Subject: Standard-size servo for our model kits

Hello,

We sell radio-controlled cars and boats and want our own standard-size hobby servo for steering and throttle. We need 100,000 a year, at no more than about 4.50 euros each ex works with horn and lead. You choose how it is made and who makes it.

At 6 V it must pull a pushrod with 5 kgf at 10 mm from the axis (0.49 N m) at stall, and turn 60 degrees in 0.22 s unloaded. Steady work is a third of that torque. It turns 90 degrees each way. Free play at the horn must stay under 1.5 degrees, and the neutral must not wander after knocks on the horn.

It drops into our tray opening of 41.5 x 20.5 mm, which has a relief for the lead at one end. It hangs by ears on rubber cushions at 49.4 x 9.8 mm. The cushions need 4.4 mm holes, open at the ear's tip, in ears 2.8 mm thick, and hold the ears 1 mm off the tray. From the underside of the ears there is 35 mm of room below and 20 mm above, horn screw included. The mass limit is 60 g.

Owners swap horns, so the shaft needs the 25-tooth spline, 5.9 mm across. Pushrod wire is up to 1.3 mm thick.

The receiver supplies 4.8 to 6 V, 1.5 A at most, and pulses of 0.9 to 2.1 ms at 50 Hz. The plug has three ways at 2.54 mm with the supply in the middle, on at least 250 mm of lead. Leads get tugged.

Models stand in the sun, so it must work at 60 °C. Keep dust out; it need not be waterproof.

Regards,
Purchasing, model kits

The designer's answer:

### Motor and ratio

The pushrod asks 49 N x 10 mm = 0.49 N m, and 60° in 0.22 s averages 273°/s. A brushed 17 x 20 mm motor gives 3.4 mN m at stall and 12,500 rpm at 6 V. If 65% of the torque gets through the gears, the ratio must be at least 0.49 / (0.0034 x 0.65) = 222. Speed allows at most 75,000 / 273 = 275.

I take 234:1. It gives 0.52 N m and 320°/s, so 60° takes 0.19 s at full speed and 0.03 s is left for starting.

### Main choices

| Question | Taken | Rejected | Why it loses |
|---|---|---|---|
| Motor position | upright | lying | needs a right-angle mesh |
| Reduction | four meshes | three of 6.2:1 | a 62-tooth last wheel at module 0.55 is 34 mm across; the case is 20 wide |
| Gears | moulded plastic | cut metal | four cut gears work against the 4.50 euros |
| Case | filled nylon, about 13 g | aluminium | the same walls weigh 26 g, which makes 66 g in all |
| Output support | two ball bearings | potentiometer shaft as lower bearing | about 80 N would reach the sensor |

### Four meshes in 20 mm

The first three meshes all have 9 mm centres, so the three compound gears share two pins, and the short pin stands directly over the motor shaft. The last mesh has 11 mm centres. Its output wheel is 17.3 mm across and clears each wall by just under 0.2 mm, so it cannot grow.

A dome in the deck covers the motor pinion and carries the short pin. The second gear's wheel hangs around it on a bell. The third gear stands on the first, with its wheel above the output teeth and 0.2 mm from the output hub.

Root stress is force / (face x module x 0.35), a Lewis estimate:

| Mesh | Teeth | Module, face (mm) | Force at stall | Pinion root |
|---|---|---|---|---|
| Motor–first | 11:49 | 0.3, 0.9 | 3.4 / 1.65 = 2 N | low |
| First–second | 10:50 | 0.3, 2 | 3.4 x 4.45 x 0.9 / 1.5 = 9 N | 43 MPa |
| Second–third | 8:28 | 0.5, 3.3 | 490 / 3 / 7 / 0.9 = 26 N | 45 MPa |
| Third–output | 10:30 | 0.55, 4.4 | 490 / 8.25 = 59 N | 70 MPa |

Acetal yields at about 65 MPa when cold, but at 60 °C the first gear's copolymer yields at only about 40 MPa, under its 43 MPa, and the second's homopolymer at about 50 MPa, barely over its 45 MPa. Both need wider faces or a stronger plastic before release. The last mesh needs glass-filled plastic.

### Pins held at both ends

At stall the third gear loads the long pin with 59 + 26 = 85 N, about 7.2 mm up a 10.2 mm span. Held at both ends, the 1.5 mm pin sees 85 x 7.2 x 3 / 10.2 = 180 N mm, or 540 MPa, which hardened steel takes, as it yields above 1,500 MPa. Held in the deck alone it would see over three times that. So both pins are pressed into the deck and steadied in sockets of the top cover.

### Keeping knocks off the sensor

The bearing centres are 10.4 mm apart and the horn overhangs the upper one by 6.75 mm. The upper bearing carries 49 x 17.15 / 10.4 = 81 N from the rod and up to 16 N from the teeth, 97 N in all. The lower carries up to 81 N. Both are 6 x 10 x 3 mm, shielded.

The potentiometer hangs under the deck on the output axis. A floating coupler slides one way on its shaft's flats and the other way in the output gear's keyway, so it passes on rotation only. Sprung jaws and prongs take out its play.

The potentiometer turns 220°. A lug meets stops in the top cover at 100° each way, before the potentiometer's own ends and beyond the 90° of use.

### Heat against free play

A 7.35 mm acetal wheel radius grows by 7.35 x 0.00011 x 40 = 0.03 mm between 20 and 60 °C. The first gear's wheel teeth are therefore 0.03 mm thinner and lie 0.03 mm deeper; the second's are eased by 0.015 mm. These are fast gears, whose play is divided down before it reaches the horn. The two slow meshes keep 0.03 mm of backlash.

### Case, lead and board

Three shells meet at stepped lips 6 and 27.8 mm above the base. Four 2 x 32 mm screws pass through the two lower shells and reach 5.7 mm into the top cover. The ears belong to the top cover.

The lead leaves 3.4 mm above the base, so that the case can be tilted into the tray. A rubber grommet squeezed in a notch grips it, and slack behind the grommet keeps a tug off the solder joints.

The board lies under the motor, whose two tags are soldered straight into it. Three short wires go to the potentiometer. No wire crosses the moving joint.

### Pieces and processes at 100,000 a year

| Piece | Material | Process | What it asks of the shape |
|---|---|---|---|
| Top cover, middle case, bottom cover | PA6-GF30 | injection moulding | 0.6° draft; every feature opens up or down, so no slides |
| First and second gear | acetal | moulded, bore reamed | gated across the bore, so no weld line in the teeth |
| Third gear | PA6-GF30 | as above | as above |
| Output gear | PBT-GF30 | injection moulding | gated opposite the lug; the weld line falls in teeth that never mesh |
| Coupler | acetal | injection moulding | edge gate away from the springs |
| Horn | PA6 | injection moulding | parted at mid-rim |
| Pinion | brass C360 | turned, hobbed | plain through bore |
| Grommet | EPDM | compression moulding | blade for the slot |
| Label | PET | die-cut | flat |
| Board | FR4 | etched, reflowed in panels | parts on one side |

Motor, potentiometer, bearings, dowel pins, screws and the lead with its plug are bought.

### Assembly and service

1. Fit the potentiometer, then the motor with its pinion, into the middle case from below.
2. Fit the wired board, solder the motor's tags and place the grommet.
3. Press in both pins. Add the first gear and then the second, greased.
4. Lower the output gear with its coupler and lower bearing, then the third gear, whose pinion tips are chamfered to find the mesh.
5. Press the upper bearing into the top cover, close both covers and drive the four screws from below. Add label, horn and horn screw.

The bearings' inner rings are only a push fit on light ribs, so the cover and gears come off by hand once the horn and the four screws are out.

### Check against the brief

| Target | Verdict |
|---|---|
| 0.49 N m at stall | to be tested; 0.52 worked out, only 6% over |
| A third of it in steady work | to be tested for motor heat |
| 60° in 0.22 s | just missed on paper: starting the 6 g rotor, 11 mm across, costs about 0.035 s before drag, and 0.03 s is left. It needs a stronger motor, then a test |
| 90° each way | met mechanically; stops at 100° |
| Free play under 1.5° | to be tested; estimated at 1° |
| Neutral holds after knocks | to be tested |
| Opening 41.5 x 20.5 mm | met: 41 x 20. The ears' root fillets pass the opening's edge only in their top 0.25 mm, which the cushions hold clear |
| Ears and holes | met: 49.4 x 9.8, 4.4 and 2.8 mm, with the holes open at the tip |
| 35 mm below, 20 mm above | met: 30.7, and 16.7 to the top of the horn screw |
| 60 g | met: 53 g |
| Spline; 1.3 mm wire | met: 25 teeth, 5.9 mm; 1.4 mm holes |
| 1.5 A | met at stall, 0.9 A; to be tested in a reversal at full speed, which unbraked can draw nearly twice that for a moment, about 1.8 A. The firmware, not yet written, must therefore have the bridge short the motor first, which takes nothing from the receiver, and reverse it only below a tenth of full speed: 0.9 x 1.1 = 1 A. The servo can't be released until a reversal at full speed has been measured at no more than 1.5 A |
| Pulses; 4.8 to 6 V | to be tested at both voltages; the controller's firmware is not yet written |
| Plug and lead | met: 2.54 mm, supply in the middle, about 280 mm of lead outside the case |
| Tugged lead, dust | to be tested |
| 60 °C | missed on paper: copper's resistance rises by 16%, which leaves 0.52 / 1.16 = 0.45 N m at stall. Motor and acetal gears must be strengthened, then tested hot |
| 4.50 euros | not costed; makers are still to be chosen and to quote; moulded gears, a brushed motor and moulds without slides for the case serve it |

These weak spots stay open:

- A hard knock can break a plastic tooth. The reserve at stall is about 1.5 when cold, but under 1 in the first gear at 60 °C. There is no clutch, so the buyer must say how hard the knocks are.
- The first gear's pinion has a rim of only 0.45 mm over its pin.
- The short pin's boss is cut back to about 0.5 mm of wall beside the first gear. The stress in this wall and that rim must be worked out.
- The coupler's springs will relax with time, and coupler and keyway must each be held to ±0.05 mm. At worst that leaves 0.12 - 0.05 - 0.05 = 0.02 mm of the prongs' grip. If ageing at 60 °C loosens them, they need more squeeze.
- The firmware's braking before a reversal is still to be written. Without it the servo can draw about 1.8 A for a moment.

design.py (build123d, millimetres) builds the pieces and their assembly, and ends with product, the parts list, where each made piece names the folder of its shop programs. Its other words: bodies: what moves as one, the first standing still; joins: how the copies of a body hold; joints: a tree, each at 0 in the pose drawn; flexible: thin and springy; stops: copies that meet at the end of a range; couples: gears, screws, belts and cables; cables: drawn only; order: each copy with the way it comes from, and how far; show: about six seconds of the product at work; yearly: how many are made in a year; spec: the ratings, loads, sizes and flows of such a product; drives: what moves each axis; tools: tool points with their payload; tolerances: datums, sizes and fits that matter, by piece. Part 1 of 2:

FILE: design.py
"""Standard-size hobby servo with indirect potentiometer drive: 0.49 N m, 0.22 s per 60 degrees."""

from math import acos, cos, pi, radians, sin, tan

from build123d import *


# Case. Its three shells share one origin, the middle of the base; names in _Z are heights above it.
LENGTH, WIDTH, HEIGHT = 41, 20, 41
CORNER_R, EDGE_R, DRAFT = 1.4, 0.5, 0.6
LOW_SEAM_Z, TOP_SEAM_Z, SEAM_BREAK = 6, 27.8, 0.15
NICK_X, NICK_L, NICK_DEPTH = -5.6, 1.2, 0.35  # a small notch in the top seam
SHOULDER_Z, RAMP_TOP_X, TOP_Z = 36.5, -2.2, 39.1  # the top rises from the label end, then runs level
SLOPE_Z, SLOPE_TOP_X = 34.4, 18.4  # the output end leans in above its ear

# Walls, lips, deck and screw columns
COVER_WALL, CASE_WALL, BASE_WALL, FLOOR = 1.1, 1.2, 1.4, 1.1
LIP_WALL, LIP_H, SKIRT_WALL, SKIRT_H = 0.8, 0.6, 0.7, 0.6
ROOF_WALL = 1
CEILING_Z = TOP_Z - ROOF_WALL
DECK_Z, DECK_T = 24.6, 1.7
UNDER_DECK_Z = DECK_Z - DECK_T
SCREW_X, SCREW_Y, COLUMN_R, CASE_COLUMN_R = 18.1, 7.6, 1.85, 2.1
ROOT_R, ROOM_CORNER_R = 0.3, 0.4

# Fits, with room for the scatter of mouldings
PILOT_PLAY, MOTOR_PLAY, GEAR_PLAY, CLEARANCE = 0.12, 0.06, 0.03, 0.2  # on the diameter
LIP_PLAY, END_PLAY, END_FLOAT, TIP_ROOM = 0.06, 0.1, 0.2, 0.2
LEAD_IN, RELIEF = 0.3, 0.15
SLIP = 0.04  # inside bought units

# Ears: the standard-size servo mount, four open holes for rubber cushions
EAR_SPAN, EAR_W, EAR_T, EAR_Z = 55.4, 17.4, 2.8, 33.5
EAR_MID_Z = EAR_Z - EAR_T / 2
EAR_R, EAR_EDGE_R, EAR_ROOT_R = 1.2, 0.25, 1
EAR_HOLE_D, EAR_PITCH_X, EAR_PITCH_Y = 4.4, 49.4, 9.8
EAR_SLOT_W, EAR_SLOT_R = 2.6, 0.45
BEAD_W, BEAD_OUT, BEAD_H = 1.9, 1.5, 1.1
PIP_D, PIP_L = 1.4, 0.5

# On top: label pad, gussets, tower plate, the bridge over the long pin and the bearing tower
PAD_Z, PAD_W, PAD_FOOT_W, PAD_R, PAD_EDGE_R = 39.5, 17.6, 17.9, 0.9, 0.25
PAD_FOOT_X, PAD_FRONT_X, PAD_BACK_X = -16.8, -15.3, -1.7
GUSSET_W, GUSSET_PITCH, GUSSET_TOE_X, GUSSET_DROP = 2, 10, -20.3, 0.2
PLATE_FRONT_X, BRIDGE_W = -0.6, 2.2
PLATE_BACK_X, PLATE_R = 17.6, 7
LABEL_L, LABEL_W, LABEL_T, LABEL_R = 11.3, 15.6, 0.2, 0.5
LABEL_X, LABEL_PLAY, RECESS_DEPTH = -8.4, 0.1, 0.3
TOWER_D, TOWER_HOLE_D = 12.6, 7.6

# Horn
HORN_D, HORN_T, HORN_Z, HORN_EDGE_R = 23.4, 2.1, 46.5, 0.2
HORN_HOLE_D, HORN_GROUPS = 1.4, 4
HORN_HOLES = ((10, 0), (7.4, 0), (8.2, 24), (8.2, -24))  # radius and angle within a group
HORN_TURN, HORN_SCREW_TURN = 3.6, 25
WELL_D, WELL_DEPTH = 5.9, 1.2
RING_D, RING_INNER_D, RING_DEPTH = 9.2, 6.8, 0.5
RIBS, RIB_W = 8, 0.45
HUB_D, HUB_Z = 9, 41.4

# Gear train, 234:1. Each mesh: module, pinion teeth, wheel teeth, pressure angle, and the profile shift and further
# tooth thickness (both in modules) that the pinion takes from its wheel, so that the two are about as strong
MESH_1 = (0.3, 11, 49, 20, 0.35, 0)
MESH_2 = (0.3, 10, 50, 25, 0.3, 0.1)
MESH_3 = (0.5, 8, 28, 25, 0.3, 0.2)
MESH_4 = (0.55, 10, 30, 25, 0.25, 0.05)
BACKLASH = 0.03  # in each mesh, half from each gear; with the bores' play it makes 1 degree at the horn
WHEEL_1_EASE, WHEEL_2_EASE = 0.03, 0.015  # the acetal wheels grow with heat: their teeth are that much thinner again, and lie that much deeper


def centres(mesh):
    return mesh[0] * (mesh[1] + mesh[2]) / 2


def ratio(mesh):
    return mesh[2] / mesh[1]


def wheel_tip_r(mesh):
    return mesh[0] * (mesh[2] / 2 + 1 - mesh[4])


# Axes
OUTPUT_X = 10.5
LONG_PIN_X = OUTPUT_X - centres(MESH_4)
SHORT_PIN_X = LONG_PIN_X - centres(MESH_2)
MOTOR_X = LONG_PIN_X - centres(MESH_1)
TRAVEL = 100  # each way to the stops, of which the controller uses 90

# Gear pins, pressed into the deck down to a shoulder and steadied in blind sockets of the cover
PIN_D, LONG_PIN_L, SHORT_PIN_L, PIN_ROOM = 1.5, 15.5, 10, 0.15
PIN_TOP_Z = UNDER_DECK_Z + LONG_PIN_L
PIN_SEAT_D, PIN_SOCKET_D, PIN_LEAD_IN = PIN_D - 0.015, PIN_D + 0.01, 0.2  # in the deck (1% tight), in the cover; both formed by ground core pins
PIN_BOSS_D, SLIM_BOSS_D, PIN_FOOT_T = 3.6, 3.1, 0.8
THRUST_Z, DOME_BOSS_Z, LONG_BOSS_Z, SHORT_BOSS_Z = 25, 30.8, 35.2, 37
DOME_D, DOME_Z, DOME_ROOM_D, DOME_ROOM_Z = 6.4, 27.9, 4.6, 26.8

# Compound gears, all reamed. Wheels that lie one over the other stay 0.15 apart or more with all end play taken up
GEAR_BORE, GEARS_TOP_Z, WHEEL_GAP = PIN_D + GEAR_PLAY, SHORT_BOSS_Z - END_PLAY, 0.35
GEAR_1_Z, GEAR_1_FACE = THRUST_Z + END_PLAY, 0.9
GEAR_2_Z, GEAR_2_FACE, GEAR_2_HUB_D = GEAR_1_Z + GEAR_1_FACE + WHEEL_GAP, 2, 3.4
GEAR_3_Z, GEAR_3_FACE, GEAR_3_RIM_D = GEAR_2_Z + GEAR_2_FACE + WHEEL_GAP, 3.3, 9.2
GEAR_1_H = GEAR_3_Z - GEAR_1_Z  # the third gear stands on the first
BELL_D, BELL_H, BELL_WALL = 9.6, GEARS_TOP_Z - GEAR_3_FACE - WHEEL_GAP - GEAR_2_Z, 1.1

# Two bearings MR106ZZ. The outer rings are pressed home on crush ribs; the inner ones are a finger's push fit on four light ribs
BEARING_BORE, BEARING_D, BEARING_W, RACE_T = 6, 10, 3, 0.55
LOWER_BEARING_Z, UPPER_BEARING_Z = 26.8, 37.2
CRUSH_R, CRUSH_NOSE = 0.3, 0.5
OUTER_RIBS, OUTER_PLAY, OUTER_GRIP = 8, 0.08, 0.1  # on the diameter: between the ribs, and over them
INNER_RIBS, INNER_PLAY, INNER_GRIP = 4, 0.04, 0.02
OUTPUT_BOSS_D, OUTPUT_BOSS_BORE = 6.8, 3.6
DECK_RIB_W, DECK_RIB_H = 1, 1

# Output gear with the 25-tooth standard servo spline, and its stops
OUTPUT_Z, OUTPUT_FACE, OUTPUT_CUP_D, OUTPUT_HUB_D = GEAR_3_Z, 4.4, 13.4, 6.8
SPLINE_TEETH, SPLINE_D, SPLINE_ROOT_D, SPLINE_GRIP = 25, 5.9, 5.4, 0.03  # the horn is that much tight on the diameter
SPLINE_FOOT_Z, SPLINE_TOP_Z, SPLINE_LEAD_IN = 40.5, 44.5, 0.5
LUG_W, LUG_R, LUG_Z = 3.3, 7.2, 36.7
STOP_T, STOP_R, STOP_Z, BUTTRESS_R, BUTTRESS_L = 1.8, 5.3, 34.7, 8, 3.3
HEEL_R, HEEL_L = 2, 4.6

# Coupler: a frame of two leaves whose jaws grip the potentiometer's flats. On each leaf stands a forked key,
# whose two prongs press their noses on both walls of the gear's keyway
COUPLER_L, COUPLER_W, COUPLER_H, COUPLER_R = 9, 3.4, 2, 0.6
LEAF_L, LEAF_T, JAW_PITCH, JAW_R, JAW_GRIP, JAW_LEAD_IN = 7.4, 0.8, 2, 0.35, 0.14, 0.6
KEY_SPAN, KEY_W, PRONG_T, PRONG_ROOT_R, SIDE_FLOAT = 9, 2.4, 0.8, 0.5, 0.2
KEYWAY_W, KEY_GRIP, NOSE_INSET = 2.6, 0.12, 0.35
COUPLER_Z = LOWER_BEARING_Z + BEARING_W + END_FLOAT

# Motor and pinion
MOTOR_D, MOTOR_L = 17, 20
MOTOR_BOSS_D, MOTOR_BOSS_H = 5, 1
MOTOR_CAP_D, MOTOR_CAP_H = 15.6, 0.5  # the plastic end cap keeps the can off the board
MOTOR_SHAFT_D, MOTOR_SHAFT_L = 1.5, 3.6
MOTOR_SCREW_PITCH, MOTOR_THREAD_DEPTH = 10, 3
TAG_PITCH, TAG_W, TAG_T, TAG_L = 11.6, 1.4, 0.3, 1.5
ARMATURE_D, ARMATURE_L, ARMATURE_DEPTH, AIR_GAP = 11, 12, 4, 0.3
PINION_H, PINION_BORE, PINION_LEAD_IN = 2, 1.48, 0.1
PINION_Z = UNDER_DECK_Z + MOTOR_SHAFT_L - PINION_H

# Potentiometer and its cradle
POT_D, POT_H, POT_BACK_T = 13, 4.5, 1
POT_BUSH_D, POT_BUSH_H = 5, 1.2
POT_SHAFT_D, POT_SHAFT_L, POT_FLATS, POT_FLAT_L = 3, 9, 1.5, 2.6
POT_PEG_D, POT_PEG_H, POT_PEG_X = 1.4, 0.8, 5
POT_TAG_X, POT_TAG_PITCH, POT_TAG_L = 1, 2.4, 2.5
CRADLE_D, CRADLE_H = 15.1, 2
POT_BOSS_D, POT_SCREW_R, POT_SCREW_ANGLE = 4.2, 8.4, 145
POT_BOSS_H = POT_H - 0.2  # short, so that the screw's head bears on the potentiometer
POT_SCREW_AT = (OUTPUT_X + POT_SCREW_R * cos(radians(POT_SCREW_ANGLE)), POT_SCREW_R * sin(radians(POT_SCREW_ANGLE)))

# Screws: thread, length, head diameter, head height
HORN_SCREW = (2.6, 8, 4.9, 2.1)
CASE_SCREW = (2, 32, 3.2, 1.3)
POT_SCREW = (2, 5, 5.5, 1.5)
MOTOR_SCREW = (1.6, 4, 3.2, 1.3)
PILOT, TIP_GAP = 0.85, 0.6  # the pilot in glass-filled plastic, as a share of the thread
HEAD_SEAT_Z, PILOT_END_Z = 1.5, 35.4

# Board, its parts facing the deck. It lies on the motor and two posts of the middle case and is soldered to the motor's tags;
# four ledges of the bottom cover stand just clear of it, so that the case screws never press it on the motor
BOARD_L, BOARD_W, BOARD_T, BOARD_R = 30.6, 16.6, 0.8, 1
BOARD_TOP_Z = UNDER_DECK_Z - MOTOR_L
BOARD_BOSS_HOLE_D, TAG_HOLE_D, WIRE_HOLE_D = 5.4, 1.7, 0.9
LEAD_PAD_X, HOLE_PITCH, POT_PAD_X, POT_PAD_Y = 12, 2.2, 11.3, -5.6
LEDGE_W, LEDGE_REACH, LEDGE_PITCH, LEDGE_PLAY, POST_W = 0.8, 1, 22, 0.3, 0.8

# Lead, grommet, and a JR-type socket at 2.54 mm pitch
CORE_D = 1.2
POT_WIRE_D, POT_WIRE_BOW = 0.8, 5
LEAD_Z, LEAD_HUMP = 3.4, 0.8  # low, so that the case can be tilted into its mounting opening; slack behind the grommet
NOTCH_W, NOTCH_H, FLANGE, FLANGE_T = 5.8, 3, 0.6, 0.9
NOTCH_DRAFT = 3  # the mould's halves shut on each other along the notch's sides
NECK_SQUEEZE, LEAD_GRIP, LEAD_BITE = 0.4, 0.1, 0.3  # the slot is tightest in the neck, which the notch squeezes on to the lead
LEAD_SLOT, NECK_SLOT = [(3 * CORE_D - grip, CORE_D - grip) for grip in (LEAD_GRIP, LEAD_BITE)]
SLEEVE_L, SLEEVE_H, SLEEVE_TIP_W, SLEEVE_TIP_H, GROMMET_R = 3.5, 2.7, 5.2, 2.4, 0.5
PLUG_L, PLUG_W, PLUG_H, PLUG_PITCH = 14, 7.8, 2.6, 2.54
PLUG_FRONT_T, CONTACT_L, CONTACT_W = 1, 11, 1.6
PLUG_AT = (26, -68, PLUG_H / 2)
CONTACT_X = PLUG_AT[0] - PLUG_L + PLUG_FRONT_T

CORNERS = [(sx * SCREW_X, sy * SCREW_Y) for sx in (-1, 1) for sy in (-1, 1)]
MOTOR_SCREWS = [(MOTOR_X, side * MOTOR_SCREW_PITCH / 2) for side in (-1, 1)]
MOTOR_TAGS = [(MOTOR_X, side * TAG_PITCH / 2) for side in (-1, 1)]
POT_PADS = [(POT_PAD_X + k * HOLE_PITCH, POT_PAD_Y) for k in (-1, 0, 1)]
LEAD_PADS = [(LEAD_PAD_X, k * HOLE_PITCH) for k in (-1, 0, 1)]
ON_BASE = (Align.CENTER, Align.CENTER, Align.MIN)


def level(z):
    return Plane.XY.offset(z)


def polar(r, angle):
    return r * cos(angle), r * sin(angle)


def lean(height):
    """What the draft takes from one side over a height."""
    return height * tan(radians(DRAFT))


def turned(points, at=(0, 0), mode=Mode.ADD):
    """Revolves a half section of (radius, z) about the upright through a point. A third number rounds that corner."""
    with BuildSketch(Plane((*at, 0), x_dir=(1, 0, 0), z_dir=(0, -1, 0))) as section:
        Polygon(*[point[:2] for point in points], align=None)
        for r, z, rounding in [point for point in points if len(point) == 3]:
            fillet(section.vertices().sort_by_distance((r, z, 0))[0], rounding)
    revolve(section.sketch, Axis((*at, 0), (0, 0, 1)), mode=mode)


def socket(d, mouth_z, floor_z, at=(0, 0), lead=LEAD_IN):
    """Sinks a round hole with a lead-in at its mouth."""
    way = 1 if floor_z > mouth_z else -1
    turned([(0, mouth_z), (d / 2 + lead, mouth_z), (d / 2, mouth_z + way * lead), (d / 2, floor_z), (0, floor_z)], at, Mode.SUBTRACT)


def rib(foot_z, nose_z, at):
    """A round upright rib, tapered toward the side from which its mate comes."""
    taper_z = nose_z + (CRUSH_NOSE if foot_z > nose_z else -CRUSH_NOSE)
    turned([(0, foot_z), (CRUSH_R, foot_z), (CRUSH_R, taper_z), (CRUSH_R / 3, nose_z), (0, nose_z)], at)


def crush_ribs(count, pitch_r, foot_z, nose_z, at):
    """A ring of ribs along a bearing seat."""
    for k in range(count):
        x, y = polar(pitch_r, 2 * pi * (k + 0.5) / count)
        rib(foot_z, nose_z, (at[0] + x, at[1] + y))


def bearing_pocket(mouth_z, at=(0, 0)):
    """The seat of an outer ring, open downward."""
    socket(BEARING_D + OUTER_PLAY, mouth_z, mouth_z + BEARING_W, at)
    crush_ribs(OUTER_RIBS, (BEARING_D - OUTER_GRIP) / 2 + CRUSH_R, mouth_z + BEARING_W, mouth_z + LEAD_IN, at)


def inner_ribs(foot_z, nose_z, at=(0, 0)):
    """The ribs that steady an inner ring."""
    crush_ribs(INNER_RIBS, (BEARING_BORE + INNER_GRIP) / 2 - CRUSH_R, foot_z, nose_z, at)


def case_outline(z, inset=0):
    with BuildSketch(level(z)) as outline:
        RectangleRounded(LENGTH - 2 * inset, WIDTH - 2 * inset, max(CORNER_R - inset, 0.5))
    return outline.sketch


def room_outline(z, inset, column_r, corner_r=ROOM_CORNER_R):
    """The inside of a shell, with the four screw columns standing in its corners."""
    with BuildSketch(level(z)) as outline:
        Rectangle(LENGTH - 2 * inset, WIDTH - 2 * inset)
        with GridLocations(2 * SCREW_X + WIDTH / 2, 2 * SCREW_Y + WIDTH / 2, 2, 2):
            RectangleRounded(WIDTH / 2 + 2 * column_r, WIDTH / 2 + 2 * column_r, column_r, mode=Mode.SUBTRACT)
        if corner_r:
            fillet([v for v in outline.vertices() if min(LENGTH / 2 - abs(v.X), WIDTH / 2 - abs(v.Y)) < inset + 0.01], corner_r)
    return outline.sketch


def room(mouth_z, end_z, inset, column_r):
    """The drafted hollow of a shell, rounded at its closed end."""
    narrower = lean(abs(end_z - mouth_z))
    with BuildPart() as hollow:
        loft([room_outline(mouth_z, inset, column_r), room_outline(end_z, inset + narrower, column_r + narrower)], ruled=True)
        fillet(hollow.edges().group_by(Axis.Z)[-1 if end_z > mouth_z else 0], ROOT_R)
    return hollow.part


def under_roof(wall=0):
    """All that lies a wall's thickness under the top cover's ramp, level top and leaning end."""
    with BuildPart() as space:
        with BuildSketch(Plane.XZ):
            Polygon((-LENGTH / 2, 0), (LENGTH / 2, 0), (LENGTH / 2, SLOPE_Z), (SLOPE_TOP_X, TOP_Z), (RAMP_TOP_X, TOP_Z), (-LENGTH / 2, SHOULDER_Z), align=None)
            if wall:
                offset(amount=-wall, kind=Kind.INTERSECTION)
        extrude(amount=WIDTH, both=True)
    return space.part


def pad(wall=0):
    """The label pad with its leaning front, or the hollow that a wall leaves in it."""
    foot = (SHOULDER_Z - wall, PAD_FOOT_X + 0.8 * wall, PAD_FOOT_W)
    top = (PAD_Z - (PAD_Z - CEILING_Z) * wall / ROOF_WALL, PAD_FRONT_X + 0.4 * wall, PAD_W)
    with BuildPart() as block:
        for z, front_x, width in (foot, top):
            with BuildSketch(level(z)), Locations((front_x, 0)):
                RectangleRounded(PAD_BACK_X + wall - front_x, width - 2 * wall, PAD_R, align=(Align.MIN, Align.CENTER))
        loft(ruled=True)
        if not wall:
            fillet(block.edges().group_by(Axis.Z)[-1], PAD_EDGE_R)
    return block.part


def gear_room():
    with BuildPart() as hollow:
        add(room(TOP_SEAM_Z, TOP_Z, COVER_WALL, COLUMN_R))
        add(under_roof(ROOF_WALL), mode=Mode.INTERSECT)
        add(pad(ROOF_WALL))
    return hollow.part


def first_gear_room():
    with BuildPart() as hollow:
        with BuildSketch(level(DECK_Z)), Locations((LONG_PIN_X, 0)):
            Circle(wheel_tip_r(MESH_1) + RELIEF)
        extrude(amount=DOME_BOSS_Z - DECK_Z, taper=-DRAFT)
    return hollow.part


def notch_side():
    """One side of the grommet's notch as (y, z), from its floor to the seam. It has its full width where the tongue ends."""
    return [(NOTCH_W / 2 + (z - LEAD_Z - NOTCH_H / 2) * tan(radians(NOTCH_DRAFT)), z) for z in (LEAD_Z - NOTCH_H / 2, LOW_SEAM_Z)]


def gear_outline(module, teeth, pressure_angle, shift, thicker, z, turn=0):
    """Involute teeth with rounded roots; one tooth points along +x before the outline is turned."""
    pressure = radians(pressure_angle)
    pitch_r = module * teeth / 2
    base_r, tip_r, root_r = pitch_r * cos(pressure), pitch_r + module * (1 + shift), pitch_r - module * (1.25 - shift)
    foot_r = max(base_r, root_r + 0.35 * module)
    thickness = pi / 2 + 2 * shift * tan(pressure) + thicker - BACKLASH / module / 2
    radii = [foot_r + (tip_r - foot_r) * (k / 4) ** 1.5 for k in range(5)]
    flank = [(r, thickness / teeth + tan(pressure) - pressure - tan(acos(base_r / r)) + acos(base_r / r)) for r in radii]
    step = 2 * pi / teeth
    with BuildSketch(level(z)) as outline:
        with BuildLine():
            for k in range(teeth):
                middle = k * step + radians(turn)
                rising, falling = [polar(r, middle - half) for r, half in flank], [polar(r, middle + half) for r, half in flank]
                Spline(*rising)
                ThreePointArc(rising[-1], polar(tip_r, middle), falling[-1])
                Spline(*falling)
                ThreePointArc(falling[0], polar(root_r, middle + step / 2), polar(foot_r, middle + step - flank[0][1]))
        make_face()
    return outline.sketch


def pinion_outline(mesh, z):
    """It has a gap along +x if its wheel has a tooth along -x."""
    module, teeth, wheel_teeth, angle, shift, thicker = mesh
    return gear_outline(module, teeth, angle, shift, thicker, z, 0 if wheel_teeth % 2 else 180 / teeth)


def wheel_outline(mesh, z, ease=0):
    module, _, teeth, angle, shift, thicker = mesh
    return gear_outline(module, teeth, angle, -shift - ease / module, -thicker - ease / module, z)


def pinion_lead_in(mesh, end_z, way):
    """Chamfers the tips at the end of a pinion that slides into mesh; the teeth run from there up (way 1) or down (-1)."""
    tip_r = centres(mesh) - wheel_tip_r(mesh) + 2 * mesh[0]
    turned([(tip_r - LEAD_IN, end_z), (tip_r + LEAD_IN, end_z), (tip_r + LEAD_IN, end_z + way * 2 * LEAD_IN)], mode=Mode.SUBTRACT)


def gear_bore(d, mouth_z, top):
    """The bore as reamed or as cored; its lead-in ends at the same diameter in both."""
    socket(d, mouth_z, top, lead=PIN_LEAD_IN + (GEAR_BORE - d) / 2)


def spline_outline(z, grip=0, turn=0):
    """Serrations with a narrow land at tip and root."""
    step = 2 * pi / SPLINE_TEETH
    tooth = ((SPLINE_ROOT_D, -0.4), (SPLINE_D, -0.1), (SPLINE_D, 0.1), (SPLINE_ROOT_D, 0.4))
    with BuildSketch(level(z)) as outline:
        Polygon(*[polar((d - grip) / 2, (k + share) * step + radians(turn)) for k in range(SPLINE_TEETH) for d, share in tooth], align=None)
    return outline.sketch


def ear():
    """The ear at the output end, with its root fillet and bead."""
    root_x, wall_x, under_z = LENGTH / 2 - COVER_WALL / 2, LENGTH / 2 - lean(EAR_T), EAR_Z - EAR_T
    with BuildPart() as part:
        with BuildSketch(level(under_z)) as plan:
            with Locations((root_x, 0)):
                Rectangle(EAR_SPAN / 2 - root_x, EAR_W, align=(Align.MIN, Align.CENTER))
            fillet(plan.vertices().group_by(Axis.X)[-1], EAR_R)
            with Locations((EAR_PITCH_X / 2, EAR_PITCH_Y / 2), (EAR_PITCH_X / 2, -EAR_PITCH_Y / 2)):
                Circle(EAR_HOLE_D / 2, mode=Mode.SUBTRACT)
                Rectangle(EAR_HOLE_D, EAR_SLOT_W, align=(Align.MIN, Align.CENTER), mode=Mode.SUBTRACT)
            fillet([v for v in plan.vertices() if abs(abs(abs(v.Y) - EAR_PITCH_Y / 2) - EAR_SLOT_W / 2) < 0.01], EAR_SLOT_R)
        extrude(amount=EAR_T)
        rims = part.edges().group_by(Axis.Z)
        fillet([e for e in rims[0] + rims[-1] if e.center().X > root_x + 0.01], EAR_EDGE_R)
        with BuildSketch(Plane.XZ):
            with Locations((root_x, under_z)):
                Rectangle(wall_x + EAR_ROOT_R - root_x, EAR_ROOT_R, align=(Align.MIN, Align.MAX))
            with Locations((wall_x + EAR_ROOT_R - 0.05, under_z - EAR_ROOT_R + 0.01)):
                Circle(EAR_ROOT_R, mode=Mode.SUBTRACT)
        extrude(amount=EAR_W / 2 - EAR_EDGE_R, both=True)
        for z, reach, width in ((EAR_Z, BEAD_OUT, BEAD_W), (EAR_Z + BEAD_H, BEAD_OUT / 5, BEAD_W * 0.6)):
            with BuildSketch(level(z)):
                with BuildLine():
                    nose_x = LENGTH / 2 + reach - width / 2
                    Polyline((nose_x, width / 2), (root_x, width / 2), (root_x, -width / 2), (nose_x, -width / 2))
                    ThreePointArc((nose_x, -width / 2), (nose_x + width / 2, 0), (nose_x, width / 2))
                make_face()
        loft(ruled=True)
    return part.part


def make_top_cover():
    with BuildPart() as cover:
        # Shell, widest at the mould's parting through the ears
        extrude(case_outline(EAR_MID_Z), PAD_Z - EAR_MID_Z, taper=DRAFT)
        add(under_roof(), mode=Mode.INTERSECT)
        ramp, top, slope = [cover.faces().sort_by_distance(on)[0] for on in ((RAMP_TOP_X - 1, 0, TOP_Z), (0, 0, TOP_Z), (LENGTH / 2, 0, TOP_Z))]
        fillet([e for e in {*ramp.edges(), *top.edges(), *slope.edges()} if abs(e.center().X - RAMP_TOP_X) > 0.01], EDGE_R)
        loft([case_outline(TOP_SEAM_Z, lean(EAR_MID_Z - TOP_SEAM_Z)), case_outline(EAR_MID_Z)], ruled=True)
        chamfer(cover.edges().group_by(Axis.Z)[0], SEAM_BREAK)
        with PolarLocations(0, 2):
            add(ear())
        with Locations(Plane.YZ.offset(-EAR_SPAN / 2).shift_origin((-EAR_SPAN / 2, 0, EAR_MID_Z))):
            Cylinder(PIP_D / 2, 2 * PIP_L)  # stub of the gate
        with Locations((NICK_X, -WIDTH / 2, TOP_SEAM_Z)):
            Box(NICK_L, 2 * NICK_DEPTH, NICK_DEPTH, align=ON_BASE, mode=Mode.SUBTRACT)

        # Label pad with its gussets and recess, tower plate, bridge and tower
        add(pad())
        with BuildSketch(*[Plane.XZ.offset(side * GUSSET_PITCH / 2) for side in (-1, 1)]):
            Polygon((GUSSET_TOE_X, SHOULDER_Z), (GUSSET_TOE_X, SHOULDER_Z - EDGE_R), (PAD_FRONT_X + PAD_R, SHOULDER_Z - EDGE_R),
                    (PAD_FRONT_X, PAD_Z - GUSSET_DROP), align=None)
        extrude(amount=GUSSET_W / 2, both=True)
        with BuildSketch(level(TOP_Z)) as plate:
            with Locations((PLATE_FRONT_X, 0)):
                Rectangle(PLATE_BACK_X - PLATE_FRONT_X, PAD_W, align=(Align.MIN, Align.CENTER))
            fillet(plate.vertices().group_by(Axis.X)[-1], PLATE_R)
            with Locations((PAD_BACK_X - EDGE_R, 0)):
                Rectangle(PLATE_FRONT_X - PAD_BACK_X + EDGE_R, BRIDGE_W, align=(Align.MIN, Align.CENTER))
        extrude(amount=PAD_Z - TOP_Z)
        with BuildSketch(level(PAD_Z)), Locations((LABEL_X, 0)):
            RectangleRounded(LABEL_L + 2 * LABEL_PLAY, LABEL_W + 2 * LABEL_PLAY, LABEL_R)
        extrude(amount=-RECESS_DEPTH, mode=Mode.SUBTRACT)
        turned([(0, PAD_Z), (TOWER_D / 2, PAD_Z), (TOWER_D / 2 - lean(HEIGHT - PAD_Z), HEIGHT - LEAD_IN), (TOWER_D / 2 - LEAD_IN, HEIGHT), (0, HEIGHT)], (OUTPUT_X, 0))

        # Gear room
        add(gear_room(), mode=Mode.SUBTRACT)
        for corner in CORNERS:
            socket(PILOT * CASE_SCREW[0], TOP_SEAM_Z, PILOT_END_Z, corner)

        # Two travel stops with buttress and heel, cut back for the third gear, the bearing pocket and the pin sockets
        with Locations((OUTPUT_X, 0, UPPER_BEARING_Z)):
            Cylinder(TOWER_D / 2 - LEAD_IN, CEILING_Z - UPPER_BEARING_Z, align=ON_BASE)
        for side in (-1, 1):
            blocks = ((STOP_Z, STOP_R, WIDTH / 2 - TIP_ROOM, STOP_T), (STOP_Z, STOP_R, BUTTRESS_R, BUTTRESS_L), (UPPER_BEARING_Z, HEEL_R, LUG_R, HEEL_L))
            for z, inner, outer, length in blocks:
                with BuildSketch(level(z)), Locations(Location((OUTPUT_X, 0), side * TRAVEL)), Locations((inner, side * (LUG_W + length) / 2)):
                    Rectangle(outer - inner, length, align=(Align.MIN, Align.CENTER))
                extrude(amount=CEILING_Z - z, taper=-DRAFT)
        with BuildSketch(level(UPPER_BEARING_Z)), Locations((LONG_PIN_X, 0)):
            Circle(wheel_tip_r(MESH_3) + TIP_ROOM)
        extrude(amount=STOP_Z - UPPER_BEARING_Z, taper=-DRAFT, mode=Mode.SUBTRACT)
        bearing_pocket(UPPER_BEARING_Z, (OUTPUT_X, 0))
        with Locations((OUTPUT_X, 0, UPPER_BEARING_Z)):
            Cylinder(TOWER_HOLE_D / 2, HEIGHT - UPPER_BEARING_Z, align=ON_BASE, mode=Mode.SUBTRACT)
        for x, boss_d, z, lead in ((LONG_PIN_X, PIN_BOSS_D, LONG_BOSS_Z, LEAD_IN), (SHORT_PIN_X, SLIM_BOSS_D, SHORT_BOSS_Z, PIN_LEAD_IN)):
            turned([(0, z), (boss_d / 2, z), (boss_d / 2 + lean(CEILING_Z - z), CEILING_Z), (0, CEILING_Z)], (x, 0))
            socket(PIN_SOCKET_D, z, PIN_TOP_Z + PIN_ROOM, (x, 0), lead)
    return cover.part


def make_middle_case():
    lip_inset, lip_r = COVER_WALL + LIP_PLAY, COLUMN_R + LIP_PLAY
    spigot_r, spigot_z = (BEARING_BORE - INNER_PLAY) / 2, LOWER_BEARING_Z + BEARING_W - RELIEF
    with BuildPart() as case:
        extrude(case_outline(LOW_SEAM_Z), TOP_SEAM_Z - LOW_SEAM_Z, taper=DRAFT)

        # Lip for the top cover, gear deck, motor room, rebate for the bottom cover, and the tongue that shuts the grommet in
        extrude(room_outline(TOP_SEAM_Z, lip_inset, lip_r), LIP_H)
        chamfer(case.edges().group_by(Axis.Z)[-1], RELIEF)
        add(room(TOP_SEAM_Z + LIP_H, DECK_Z, lip_inset + LIP_WALL, lip_r + LIP_WALL), mode=Mode.SUBTRACT)
        add(room(LOW_SEAM_Z, UNDER_DECK_Z, CASE_WALL, CASE_COLUMN_R), mode=Mode.SUBTRACT)
        extrude(case_outline(LOW_SEAM_Z, SKIRT_WALL), SKIRT_H, mode=Mode.SUBTRACT)
        with BuildSketch(Plane.XZ):
            inner_x, tongue_z = LENGTH / 2 - CASE_WALL, LEAD_Z + NOTCH_H / 2
            Polygon((inner_x, tongue_z), (LENGTH / 2, tongue_z), (LENGTH / 2, LOW_SEAM_Z), (LENGTH / 2 - SKIRT_WALL / 2, LOW_SEAM_Z + SKIRT_H),
                    (inner_x, LOW_SEAM_Z + SKIRT_H), align=None)
        extrude(amount=NOTCH_W / 2 - LIP_PLAY, both=True)
        waist_r, waist_z = (CASE_SCREW[0] + CLEARANCE) / 2, (LOW_SEAM_Z + TOP_SEAM_Z) / 2
        mouth_r = waist_r + lean(waist_z - LOW_SEAM_Z)
        for corner in CORNERS:
            turned([(0, LOW_SEAM_Z), (mouth_r, LOW_SEAM_Z), (waist_r, waist_z), (mouth_r, TOP_SEAM_Z), (0, TOP_SEAM_Z)], corner, Mode.SUBTRACT)

        # Ribbed hollow boss for the lower bearing
        turned([(0, DECK_Z), (OUTPUT_BOSS_D / 2 + RELIEF, DECK_Z), (OUTPUT_BOSS_D / 2, LOWER_BEARING_Z), (0, LOWER_BEARING_Z)], (OUTPUT_X, 0))
        turned([(0, LOWER_BEARING_Z), (spigot_r, LOWER_BEARING_Z), (spigot_r, spigot_z - LEAD_IN), (spigot_r - LEAD_IN, spigot_z), (0, spigot_z)], (OUTPUT_X, 0))
        inner_ribs(LOWER_BEARING_Z, spigot_z - LEAD_IN, (OUTPUT_X, 0))
        with BuildSketch(level(DECK_Z)), Locations((OUTPUT_X, 0)), PolarLocations(0, 3, -90, 270):
            Rectangle(WIDTH / 2 - lip_inset - LIP_WALL / 2, DECK_RIB_W, align=(Align.MIN, Align.CENTER))
        extrude(amount=DECK_RIB_H)
        turned([(0, UNDER_DECK_Z), (OUTPUT_BOSS_BORE / 2 + lean(spigot_z - UNDER_DECK_Z), UNDER_DECK_Z), (OUTPUT_BOSS_BORE / 2, spigot_z), (0, spigot_z)],
               (OUTPUT_X, 0), Mode.SUBTRACT)

        # Dome over the motor pinion, which carries the short pin. It and the bearing's boss are cut back for the first gear
        turned([(0, DECK_Z), (DOME_D / 2, DECK_Z), (DOME_D / 2 - lean(DOME_Z - DECK_Z), DOME_Z), (PIN_BOSS_D / 2, DOME_Z),
                (PIN_BOSS_D / 2, DOME_BOSS_Z), (0, DOME_BOSS_Z)], (SHORT_PIN_X, 0))
        add(first_gear_room(), mode=Mode.SUBTRACT)
        socket(MOTOR_BOSS_D + MOTOR_PLAY, UNDER_DECK_Z, UNDER_DECK_Z + MOTOR_BOSS_H + END_FLOAT, (MOTOR_X, 0))
        with Locations((MOTOR_X, 0, UNDER_DECK_Z)):
            Cylinder(DOME_ROOM_D / 2, DOME_ROOM_Z - UNDER_DECK_Z, align=ON_BASE, mode=Mode.SUBTRACT)
        with Locations(*[(*at, UNDER_DECK_Z) for at in MOTOR_SCREWS]):
            Cylinder((MOTOR_SCREW[0] + CLEARANCE) / 2, DECK_T, align=ON_BASE, mode=Mode.SUBTRACT)
        socket(PIN_SEAT_D, DOME_BOSS_Z, PIN_TOP_Z - SHORT_PIN_L, (SHORT_PIN_X, 0), PIN_LEAD_IN)

        # The long pin goes through its thrust boss and the whole deck, and stands on a foot beside the motor
        with Locations((LONG_PIN_X, 0, DECK_Z)):
            Cylinder(PIN_BOSS_D / 2, THRUST_Z - DECK_Z, align=ON_BASE)
        with BuildSketch(level(UNDER_DECK_Z)):
            with Locations((LONG_PIN_X, 0)):
                Circle(PIN_BOSS_D / 2)
            with Locations((MOTOR_X, 0)):
                Circle(MOTOR_D / 2 + TIP_ROOM, mode=Mode.SUBTRACT)
        extrude(amount=-PIN_FOOT_T)
        socket(PIN_SEAT_D, THRUST_Z, UNDER_DECK_Z, (LONG_PIN_X, 0), PIN_LEAD_IN)

        # Cradle, screw boss, pilot and peg hole of the potentiometer
        with Locations((OUTPUT_X, 0, UNDER_DECK_Z - CRADLE_H)):
            Cylinder(CRADLE_D / 2, CRADLE_H, align=ON_BASE)
        boss_z, pocket_r = UNDER_DECK_Z - POT_BOSS_H, (POT_D + CLEARANCE + PILOT_PLAY) / 2
        turned([(0, boss_z), (POT_BOSS_D / 2, boss_z), (POT_BOSS_D / 2 + lean(POT_BOSS_H), UNDER_DECK_Z), (0, UNDER_DECK_Z)], POT_SCREW_AT)
        turned([(0, boss_z), (pocket_r + lean(POT_BOSS_H), boss_z), (pocket_r, UNDER_DECK_Z), (0, UNDER_DECK_Z)], (OUTPUT_X, 0), Mode.SUBTRACT)
        socket(POT_BUSH_D + PILOT_PLAY, UNDER_DECK_Z, UNDER_DECK_Z + POT_BUSH_H + END_FLOAT, (OUTPUT_X, 0))
        socket(POT_PEG_D + CLEARANCE, UNDER_DECK_Z, UNDER_DECK_Z + POT_PEG_H + END_FLOAT, (OUTPUT_X + POT_PEG_X, 0))
        socket(PILOT * POT_SCREW[0], boss_z, UNDER_DECK_Z - POT_H + POT_SCREW[1] + TIP_GAP, POT_SCREW_AT)

        # Two posts on the board's free end, each tied to its wall above the bottom cover's lip
        for side in (-1, 1):
            for z, y in ((BOARD_TOP_Z, BOARD_W / 2 - LEDGE_REACH / 2), (LOW_SEAM_Z + SKIRT_H + END_FLOAT, BOARD_W / 2 + LEDGE_REACH / 4)):
                with BuildSketch(level(z)), Locations((LEDGE_PITCH / 2, side * y)):
                    Rectangle(POST_W + 2 * lean(z - BOARD_TOP_Z), LEDGE_REACH)
                extrude(amount=UNDER_DECK_Z - z, taper=-DRAFT)
    return case.part


def make_bottom_cover():
    rim_z, head_r = LOW_SEAM_Z + SKIRT_H, (CASE_SCREW[2] + CLEARANCE) / 2
    with BuildPart() as cover:
        extrude(case_outline(LOW_SEAM_Z), -LOW_SEAM_Z, taper=DRAFT)
        fillet(cover.edges().group_by(Axis.Z)[0], LEAD_IN)

        # Lip, room, seats for the screw heads, ledges under the board, and the grommet's notch with a flared mouth
        extrude(case_outline(LOW_SEAM_Z, SKIRT_WALL + LIP_PLAY), SKIRT_H)
        chamfer(cover.edges().group_by(Axis.Z)[-1], RELIEF)
        add(room(rim_z, FLOOR, BASE_WALL, COLUMN_R), mode=Mode.SUBTRACT)
        with BuildSketch(level(FLOOR)):
            RectangleRounded(LENGTH - CASE_WALL, WIDTH - CASE_WALL, CORNER_R)
            add(room_outline(0, 0, head_r + LIP_WALL, 0), mode=Mode.SUBTRACT)
        extrude(amount=HEAD_SEAT_Z)
        with BuildSketch(level(FLOOR)), GridLocations(LEDGE_PITCH, BOARD_W, 2, 2):
            Rectangle(LEDGE_W, 2 * LEDGE_REACH)
        extrude(amount=BOARD_TOP_Z - BOARD_T - LEDGE_PLAY - FLOOR)
        with BuildSketch(Plane.YZ.offset(LENGTH / 2)):
            half = [*notch_side(), (NOTCH_W / 2 + SKIRT_H, rim_z)]
            Polygon(*half, *[(-y, z) for y, z in reversed(half)], align=None)
        extrude(amount=-2 * BASE_WALL, mode=Mode.SUBTRACT)
        hole_r = (CASE_SCREW[0] + CLEARANCE) / 2
        for corner in CORNERS:
            turned([(0, 0), (head_r, 0), (head_r, HEAD_SEAT_Z), (hole_r, HEAD_SEAT_Z), (hole_r, rim_z), (0, rim_z)], corner, Mode.SUBTRACT)
    return cover.part


def make_horn():
    """Origin on the axis, in the top face."""
    hub_z, socket_z = HUB_Z - HORN_Z, SPLINE_TOP_Z - HORN_Z
    with BuildPart() as horn:
        with BuildSketch():
            Circle(HORN_D / 2)
        extrude(amount=-HORN_T)
        fillet(horn.edges().filter_by(GeomType.CIRCLE), HORN_EDGE_R)
        turned([(0, hub_z), (HUB_D / 2 - lean(HORN_T) * 2, hub_z, LEAD_IN), (HUB_D / 2, -HORN_T, EDGE_R), (HUB_D / 2 + 2 * EDGE_R, -HORN_T),
                (HUB_D / 2 + 2 * EDGE_R, -HORN_T / 2), (0, -HORN_T / 2)])
        with BuildSketch():
            Circle(RING_D / 2)
            Circle(RING_INNER_D / 2, mode=Mode.SUBTRACT)
            with PolarLocations((RING_D + RING_INNER_D) / 4, RIBS):
                Rectangle(RING_D - RING_INNER_D, RIB_W, mode=Mode.SUBTRACT)
        extrude(amount=-RING_DEPTH, mode=Mode.SUBTRACT)
        with BuildSketch():
            for radius, angle in HORN_HOLES:
                with PolarLocations(radius, HORN_GROUPS, angle):
                    Circle(HORN_HOLE_D / 2)
        extrude(amount=-HORN_T, mode=Mode.SUBTRACT)
        hole_r = (HORN_SCREW[0] + CLEARANCE) / 2
        turned([(0, socket_z), (hole_r, socket_z), (hole_r, -WELL_DEPTH), (WELL_D / 2, -WELL_DEPTH), (WELL_D / 2, 0), (0, 0)], mode=Mode.SUBTRACT)

        # Splined socket, a quarter of a tooth off the hole groups
        extrude(spline_outline(hub_z, SPLINE_GRIP, -HORN_TURN), socket_z - hub_z, mode=Mode.SUBTRACT)
        turned([(0, hub_z), (SPLINE_D / 2 + RELIEF, hub_z), (SPLINE_ROOT_D / 2 - RELIEF, hub_z + SPLINE_LEAD_IN), (0, hub_z + SPLINE_LEAD_IN)], mode=Mode.SUBTRACT)
    return horn.part


def make_label():
    with BuildPart() as label:
        with BuildSketch():
            RectangleRounded(LABEL_L, LABEL_W, LABEL_R)
        extrude(amount=LABEL_T)
    return label.part


def make_pinion():
    with BuildPart() as pinion:
        extrude(pinion_outline(MESH_1, 0), PINION_H)
        socket(PINION_BORE, 0, PINION_H, lead=PINION_LEAD_IN)
    return pinion.part


def make_first_gear(bore=GEAR_BORE):
    with BuildPart() as gear:
        extrude(wheel_outline(MESH_1, 0, WHEEL_1_EASE), GEAR_1_FACE)
        extrude(pinion_outline(MESH_2, GEAR_1_FACE), GEAR_1_H - GEAR_1_FACE)
        gear_bore(bore, 0, GEAR_1_H)
    return gear.part


def make_second_gear(bore=GEAR_BORE):
    """Its wheel hangs on a bell that covers the dome of the deck."""
    top, hub_z, roof_z = GEARS_TOP_Z - GEAR_2_Z, DOME_BOSS_Z + END_PLAY - GEAR_2_Z, BELL_H - BELL_WALL
    inner_r = BELL_D / 2 - BELL_WALL
    with BuildPart() as gear:
        extrude(wheel_outline(MESH_2, 0, WHEEL_2_EASE), GEAR_2_FACE)
        turned([(0, 0), (BELL_D / 2 + EDGE_R, 0), (BELL_D / 2 + EDGE_R, GEAR_2_FACE), (BELL_D / 2, GEAR_2_FACE, ROOT_R),
                (BELL_D / 2 - lean(BELL_H), BELL_H, EDGE_R), (0, BELL_H)])
        extrude(pinion_outline(MESH_3, BELL_H), top - BELL_H)
        pinion_lead_in(MESH_3, top, -1)
        turned([(0, 0), (inner_r, 0), (inner_r - lean(BELL_H), roof_z, ROOT_R), (GEAR_2_HUB_D / 2 + lean(BELL_H), roof_z, ROOT_R),
                (GEAR_2_HUB_D / 2, hub_z), (0, hub_z)], mode=Mode.SUBTRACT)
        gear_bore(bore, hub_z, top)
    return gear.part


def make_third_gear(bore=GEAR_BORE):
    """Its wheel is a cup, into which the cover's boss reaches down."""
    top, web_z = GEARS_TOP_Z - GEAR_3_Z, LONG_BOSS_Z - END_PLAY - GEAR_3_Z
    with BuildPart() as gear:
        extrude(pinion_outline(MESH_4, 0), top - GEAR_3_FACE)
        pinion_lead_in(MESH_4, 0, 1)
        extrude(wheel_outline(MESH_3, top - GEAR_3_FACE), GEAR_3_FACE)
        turned([(0, top), (0, web_z), (GEAR_3_RIM_D / 2, web_z, EDGE_R), (GEAR_3_RIM_D / 2 + LEAD_IN, top)], mode=Mode.SUBTRACT)
        gear_bore(bore, 0, web_z)
    return gear.part


def make_output_gear():
    shoulder_z, foot_z, top = UPPER_BEARING_Z - END_FLOAT - OUTPUT_Z, SPLINE_FOOT_Z - OUTPUT_Z, SPLINE_TOP_Z - OUTPUT_Z
    seat_r, mouth_z = (BEARING_BORE - INNER_PLAY) / 2, LOWER_BEARING_Z - OUTPUT_Z
    cup_z, roof_z = mouth_z + BEARING_W, COUPLER_Z + COUPLER_H + END_PLAY - OUTPUT_Z
    with BuildPart() as gear:
        extrude(wheel_outline(MESH_4, 0), OUTPUT_FACE)

        # Cup, shoulder (the end float lies over it), bearing seat and spline with its lead-in
        turned([(0, mouth_z), (OUTPUT_CUP_D / 2, mouth_z), (OUTPUT_CUP_D / 2, OUTPUT_FACE), (OUTPUT_HUB_D / 2 + lean(shoulder_z - OUTPUT_FACE), OUTPUT_FACE, ROOT_R),
                (OUTPUT_HUB_D / 2, shoulder_z), (seat_r, shoulder_z), (seat_r, foot_z), (0, foot_z)])
        inner_ribs(shoulder_z, foot_z)
        extrude(spline_outline(foot_z), top - foot_z)
        turned([(SPLINE_ROOT_D / 2 - RELIEF, top), (SPLINE_D / 2 + RELIEF, top - SPLINE_LEAD_IN), (SPLINE_D / 2 + RELIEF, top)], mode=Mode.SUBTRACT)
        socket(PILOT * HORN_SCREW[0], top, HORN_Z - WELL_DEPTH - HORN_SCREW[1] - TIP_GAP - OUTPUT_Z)

        # Stop lug
        with BuildSketch(level(OUTPUT_FACE)), Locations((SPLINE_ROOT_D / 2, 0)):
            Rectangle(LUG_R - SPLINE_ROOT_D / 2, LUG_W, align=(Align.MIN, Align.CENTER))
        extrude(amount=LUG_Z - OUTPUT_Z - OUTPUT_FACE)

        # Underside: seat of the lower bearing, relief over its standing ring, room and flared keyway for the coupler
        bearing_pocket(mouth_z)
        with Locations((0, 0, cup_z)):
            Cylinder(BEARING_D / 2 - RACE_T, END_FLOAT, align=ON_BASE, mode=Mode.SUBTRACT)
        with BuildSketch(level(cup_z)) as pocket:
            RectangleRounded(COUPLER_L + 2 * SIDE_FLOAT, COUPLER_W + JAW_GRIP + 2 * SIDE_FLOAT, COUPLER_R)
            RectangleRounded(KEYWAY_W, KEY_SPAN + JAW_GRIP + 2 * SIDE_FLOAT, RELIEF)
            fillet(pocket.vertices().sort_by_distance((0, 0, 0))[:4], PRONG_ROOT_R)
        extrude(amount=roof_z - cup_z, mode=Mode.SUBTRACT)
        with BuildSketch(Plane.XZ):
            half = [(KEYWAY_W / 2 + RELIEF, cup_z), (KEYWAY_W / 2 + RELIEF, COUPLER_Z - OUTPUT_Z), (KEYWAY_W / 2 - RELIEF, COUPLER_Z - OUTPUT_Z + 2 * LEAD_IN)]
            Polygon(*half, *[(-x, z) for x, z in reversed(half)], align=None)
        extrude(amount=KEY_SPAN / 2, both=True, mode=Mode.SUBTRACT)
    return gear.part


def make_coupler():
    """It slides along x and z on the shaft's flats and along y in the gear's keyway, so it passes on rotation only. Jaws and prongs are drawn before they are sprung."""
    with BuildPart() as coupler:
        with BuildSketch() as plan:
            RectangleRounded(COUPLER_L, COUPLER_W, COUPLER_R)
            RectangleRounded(KEY_W, KEY_SPAN, RELIEF)
            fillet(plan.vertices().sort_by_distance((0, 0, 0))[:4], PRONG_ROOT_R)
            with GridLocations(0, KEY_SPAN, 1, 2):
                SlotOverall(KEY_SPAN - COUPLER_W, KEY_W - 2 * PRONG_T, rotation=90, mode=Mode.SUBTRACT)
            RectangleRounded(LEAF_L, COUPLER_W - 2 * LEAF_T, COUPLER_R, mode=Mode.SUBTRACT)
            with GridLocations(JAW_PITCH, POT_FLATS - JAW_GRIP + 2 * JAW_R, 2, 2):
                Circle(JAW_R)
        extrude(amount=COUPLER_H)

        # A nose on each prong, and the funnel that leads the shaft between the jaws
        for x in (-1, 1):
            for y in (-1, 1):
                rib(0, COUPLER_H, (x * ((KEYWAY_W + KEY_GRIP) / 2 - CRUSH_R), y * (KEY_SPAN / 2 - NOSE_INSET)))
        with BuildSketch(Plane.YZ):
            throat = (POT_FLATS - JAW_GRIP) / 2 - SLIP
            Polygon((throat + JAW_LEAD_IN * 0.75, 0), (throat, JAW_LEAD_IN), (-throat, JAW_LEAD_IN), (-throat - JAW_LEAD_IN * 0.75, 0), align=None)
        extrude(amount=POT_SHAFT_D / 2 + SIDE_FLOAT, both=True, mode=Mode.SUBTRACT)
    return coupler.part


def make_grommet():
    """Origin on the lead's axis, in the outer face of the case. Neck and slot are drawn before they are squeezed."""
    inner_x = -BASE_WALL - END_PLAY
    with BuildPart() as grommet:
        with BuildSketch(Plane.YZ):
            Rectangle(NOTCH_W + NECK_SQUEEZE, NOTCH_H + NECK_SQUEEZE)
        extrude(amount=inner_x)
        with BuildSketch(Plane.YZ.offset(inner_x)):
            RectangleRounded(NOTCH_W + 2 * FLANGE, NOTCH_H + 2 * FLANGE, GROMMET_R)
        extrude(amount=-FLANGE_T)

        # The sleeve has shoulders only at its sides, so that nothing stands proud of the wall above it
        with BuildSketch(Plane.YZ):
            RectangleRounded(NOTCH_W + 2 * FLANGE, SLEEVE_H, GROMMET_R)
        with BuildSketch(Plane.YZ.offset(SLEEVE_L)):
            RectangleRounded(SLEEVE_TIP_W, SLEEVE_TIP_H, GROMMET_R)
        loft(ruled=True)
        for slot, reach in ((LEAD_SLOT, SLEEVE_L), (NECK_SLOT, inner_x - FLANGE_T)):
            with BuildSketch(Plane.YZ):
                SlotOverall(*slot)
            extrude(amount=reach, mode=Mode.SUBTRACT)
    return grommet.part


def make_board():
    with BuildPart() as board:
        with BuildSketch():
            RectangleRounded(BOARD_L, BOARD_W, BOARD_R)
            for places, d in (([(MOTOR_X, 0)], BOARD_BOSS_HOLE_D), (MOTOR_TAGS, TAG_HOLE_D), (POT_PADS + LEAD_PADS, WIRE_HOLE_D)):
                with Locations(*places):
                    Circle(d / 2, mode=Mode.SUBTRACT)
        extrude(amount=BOARD_T)
    return board.part

# Bought parts


def make_motor():
    """Origin in the front face, the shaft along +z."""
    room_z = -ARMATURE_DEPTH
    with BuildPart() as motor:
        with BuildSketch():
            Circle(MOTOR_D / 2)
        extrude(amount=MOTOR_CAP_H - MOTOR_L)
        fillet(motor.edges().group_by(Axis.Z)[-1], EDGE_R)
        with Locations((0, 0, -MOTOR_L)):
            Cylinder(MOTOR_CAP_D / 2, MOTOR_CAP_H, align=ON_BASE)
        with Locations((0, 0, -MOTOR_L / 2)):
            Cylinder(MOTOR_BOSS_D / 2, MOTOR_L + 2 * MOTOR_BOSS_H)
        bore_r, room_r = (MOTOR_SHAFT_D + SLIP) / 2, ARMATURE_D / 2 + AIR_GAP
        turned([(0, -MOTOR_L), (bore_r, -MOTOR_L), (bore_r, room_z - ARMATURE_L - SLIP), (room_r, room_z - ARMATURE_L - SLIP),
                (room_r, room_z + SLIP), (bore_r, room_z + SLIP), (bore_r, MOTOR_BOSS_H), (0, MOTOR_BOSS_H)], mode=Mode.SUBTRACT)
        with BuildSketch(), GridLocations(0, MOTOR_SCREW_PITCH, 1, 2):
            Circle(MOTOR_SCREW[0] / 2)
        extrude(amount=-MOTOR_THREAD_DEPTH, mode=Mode.SUBTRACT)
        with BuildSketch(level(-MOTOR_L)), GridLocations(0, TAG_PITCH, 1, 2):
            Rectangle(TAG_W, TAG_T)
        extrude(amount=-TAG_L)
    return motor.part


def make_motor_rotor():
    with BuildPart() as rotor:
        with Locations((0, 0, SLIP - MOTOR_L)):
            Cylinder(MOTOR_SHAFT_D / 2, MOTOR_L + MOTOR_SHAFT_L - SLIP, align=ON_BASE)
        chamfer(rotor.edges().group_by(Axis.Z)[-1], RELIEF)
        with Locations((0, 0, -ARMATURE_DEPTH - ARMATURE_L)):
            Cylinder(ARMATURE_D / 2, ARMATURE_L, align=ON_BASE)
    return rotor.part


def make_potentiometer():
    """Origin in the mounting face, the shaft along +z."""
    with BuildPart() as pot:
        with BuildSketch():
            Circle(POT_D / 2)
        extrude(amount=-POT_H)
        chamfer(pot.edges().group_by(Axis.Z)[-1], LEAD_IN)
        Cylinder(POT_BUSH_D / 2, POT_BUSH_H, align=ON_BASE)
        with Locations((POT_PEG_X, 0)):
            Cylinder(POT_PEG_D / 2, POT_PEG_H, align=ON_BASE)
        with Locations((0, 0, POT_BACK_T - POT_H)):
            Cylinder((POT_SHAFT_D + SLIP) / 2, POT_H + POT_BUSH_H, align=ON_BASE, mode=Mode.SUBTRACT)
        with BuildSketch(level(-POT_H)), Locations((POT_TAG_X, 0)), GridLocations(0, POT_TAG_PITCH, 1, 3):
            Rectangle(TAG_T, TAG_W)
        extrude(amount=-POT_TAG_L)
    return pot.part


def make_potentiometer_shaft():
    with BuildPart() as shaft:
        with Locations((0, 0, POT_BACK_T - POT_H)):
            Cylinder(POT_SHAFT_D / 2, POT_SHAFT_L + POT_H - POT_BACK_T, align=ON_BASE)
        with BuildSketch(level(POT_SHAFT_L)), GridLocations(0, POT_FLATS + POT_SHAFT_D, 1, 2):
            Rectangle(POT_SHAFT_D, POT_SHAFT_D)
        extrude(amount=-POT_FLAT_L, mode=Mode.SUBTRACT)
        chamfer(shaft.edges().group_by(Axis.Z)[-1], LEAD_IN)
    return shaft.part


def make_inner_ring():
    with BuildPart() as ring:
        Cylinder(BEARING_BORE / 2 + RACE_T, BEARING_W, align=ON_BASE)
        Cylinder(BEARING_BORE / 2, BEARING_W, align=ON_BASE, mode=Mode.SUBTRACT)
    return ring.part


def make_outer_ring():  # balls, cage and both shields are one with this ring
    shield_r, race_r = BEARING_BORE / 2 + RACE_T + SLIP / 2, BEARING_D / 2 - RACE_T
    with BuildPart() as ring:
        turned([(shield_r, RELIEF), (race_r, RELIEF), (race_r, 0), (BEARING_D / 2, 0), (BEARING_D / 2, BEARING_W), (race_r, BEARING_W),
                (race_r, BEARING_W - RELIEF), (shield_r, BEARING_W - RELIEF)])
    return ring.part


def make_pin(length):
    with BuildPart() as pin:
        Cylinder(PIN_D / 2, length, align=ON_BASE)
        chamfer(pin.edges().filter_by(GeomType.CIRCLE), RELIEF)
    return pin.part


def make_screw(d, length, head_d, head_h, pointed=False):
    """Pan head with a cross recess; origin under the head, the shank along -z."""
    tip_r, tip_l = (0.1 * d, 0.8 * d) if pointed else (0.38 * d, 0.12 * d)
    with BuildPart() as screw:
        with BuildSketch(Plane.XZ):
            with BuildLine():
                Polyline((0, head_h), (0, -length), (tip_r, -length), (d / 2, tip_l - length), (d / 2, 0), (head_d / 2, 0), (head_d / 2, head_h / 2))
                TangentArc((0, head_h), (head_d / 2, head_h / 2), tangent=(1, 0))
            make_face()
        revolve(axis=Axis.Z)
        for plane in (Plane.XZ, Plane.YZ):
            with BuildSketch(plane):
                Polygon((-0.15 * d, 0.3 * head_h), (0.15 * d, 0.3 * head_h), (0.55 * d, head_h), (-0.55 * d, head_h), align=None)
            extrude(amount=0.12 * d, both=True, mode=Mode.SUBTRACT)
    return screw.part


def make_plug():
    """Origin at the mouth for the wires, the pins' side toward -x; two bevelled edges key it."""
    with BuildPart() as plug:
        Box(PLUG_L, PLUG_W, PLUG_H, align=(Align.MAX, Align.CENTER, Align.CENTER))
        chamfer(plug.edges().filter_by(Axis.X).group_by(Axis.Z)[-1], EDGE_R)
        with GridLocations(0, PLUG_PITCH, 1, 3):
            Box(PLUG_L - PLUG_FRONT_T, CONTACT_W, CONTACT_W, align=(Align.MAX, Align.CENTER, Align.CENTER), mode=Mode.SUBTRACT)
            Box(PLUG_L, CONTACT_W / 2, CONTACT_W / 2, align=(Align.MAX, Align.CENTER, Align.CENTER), mode=Mode.SUBTRACT)
        with Locations((-PLUG_L / 2, 0, 0)), GridLocations(0, PLUG_PITCH, 1, 3):
            Box(PLUG_L / 4, CONTACT_W * 0.75, PLUG_H, align=ON_BASE, mode=Mode.SUBTRACT)
    return plug.part


def make_plug_contact():
    with BuildPart() as contact:
        Box(CONTACT_L, CONTACT_W, CONTACT_W, align=(Align.MIN, Align.CENTER, Align.CENTER))
        Box(CONTACT_L / 2, CONTACT_W / 2, CONTACT_W / 2, align=(Align.MIN, Align.CENTER, Align.CENTER), mode=Mode.SUBTRACT)
    return contact.part
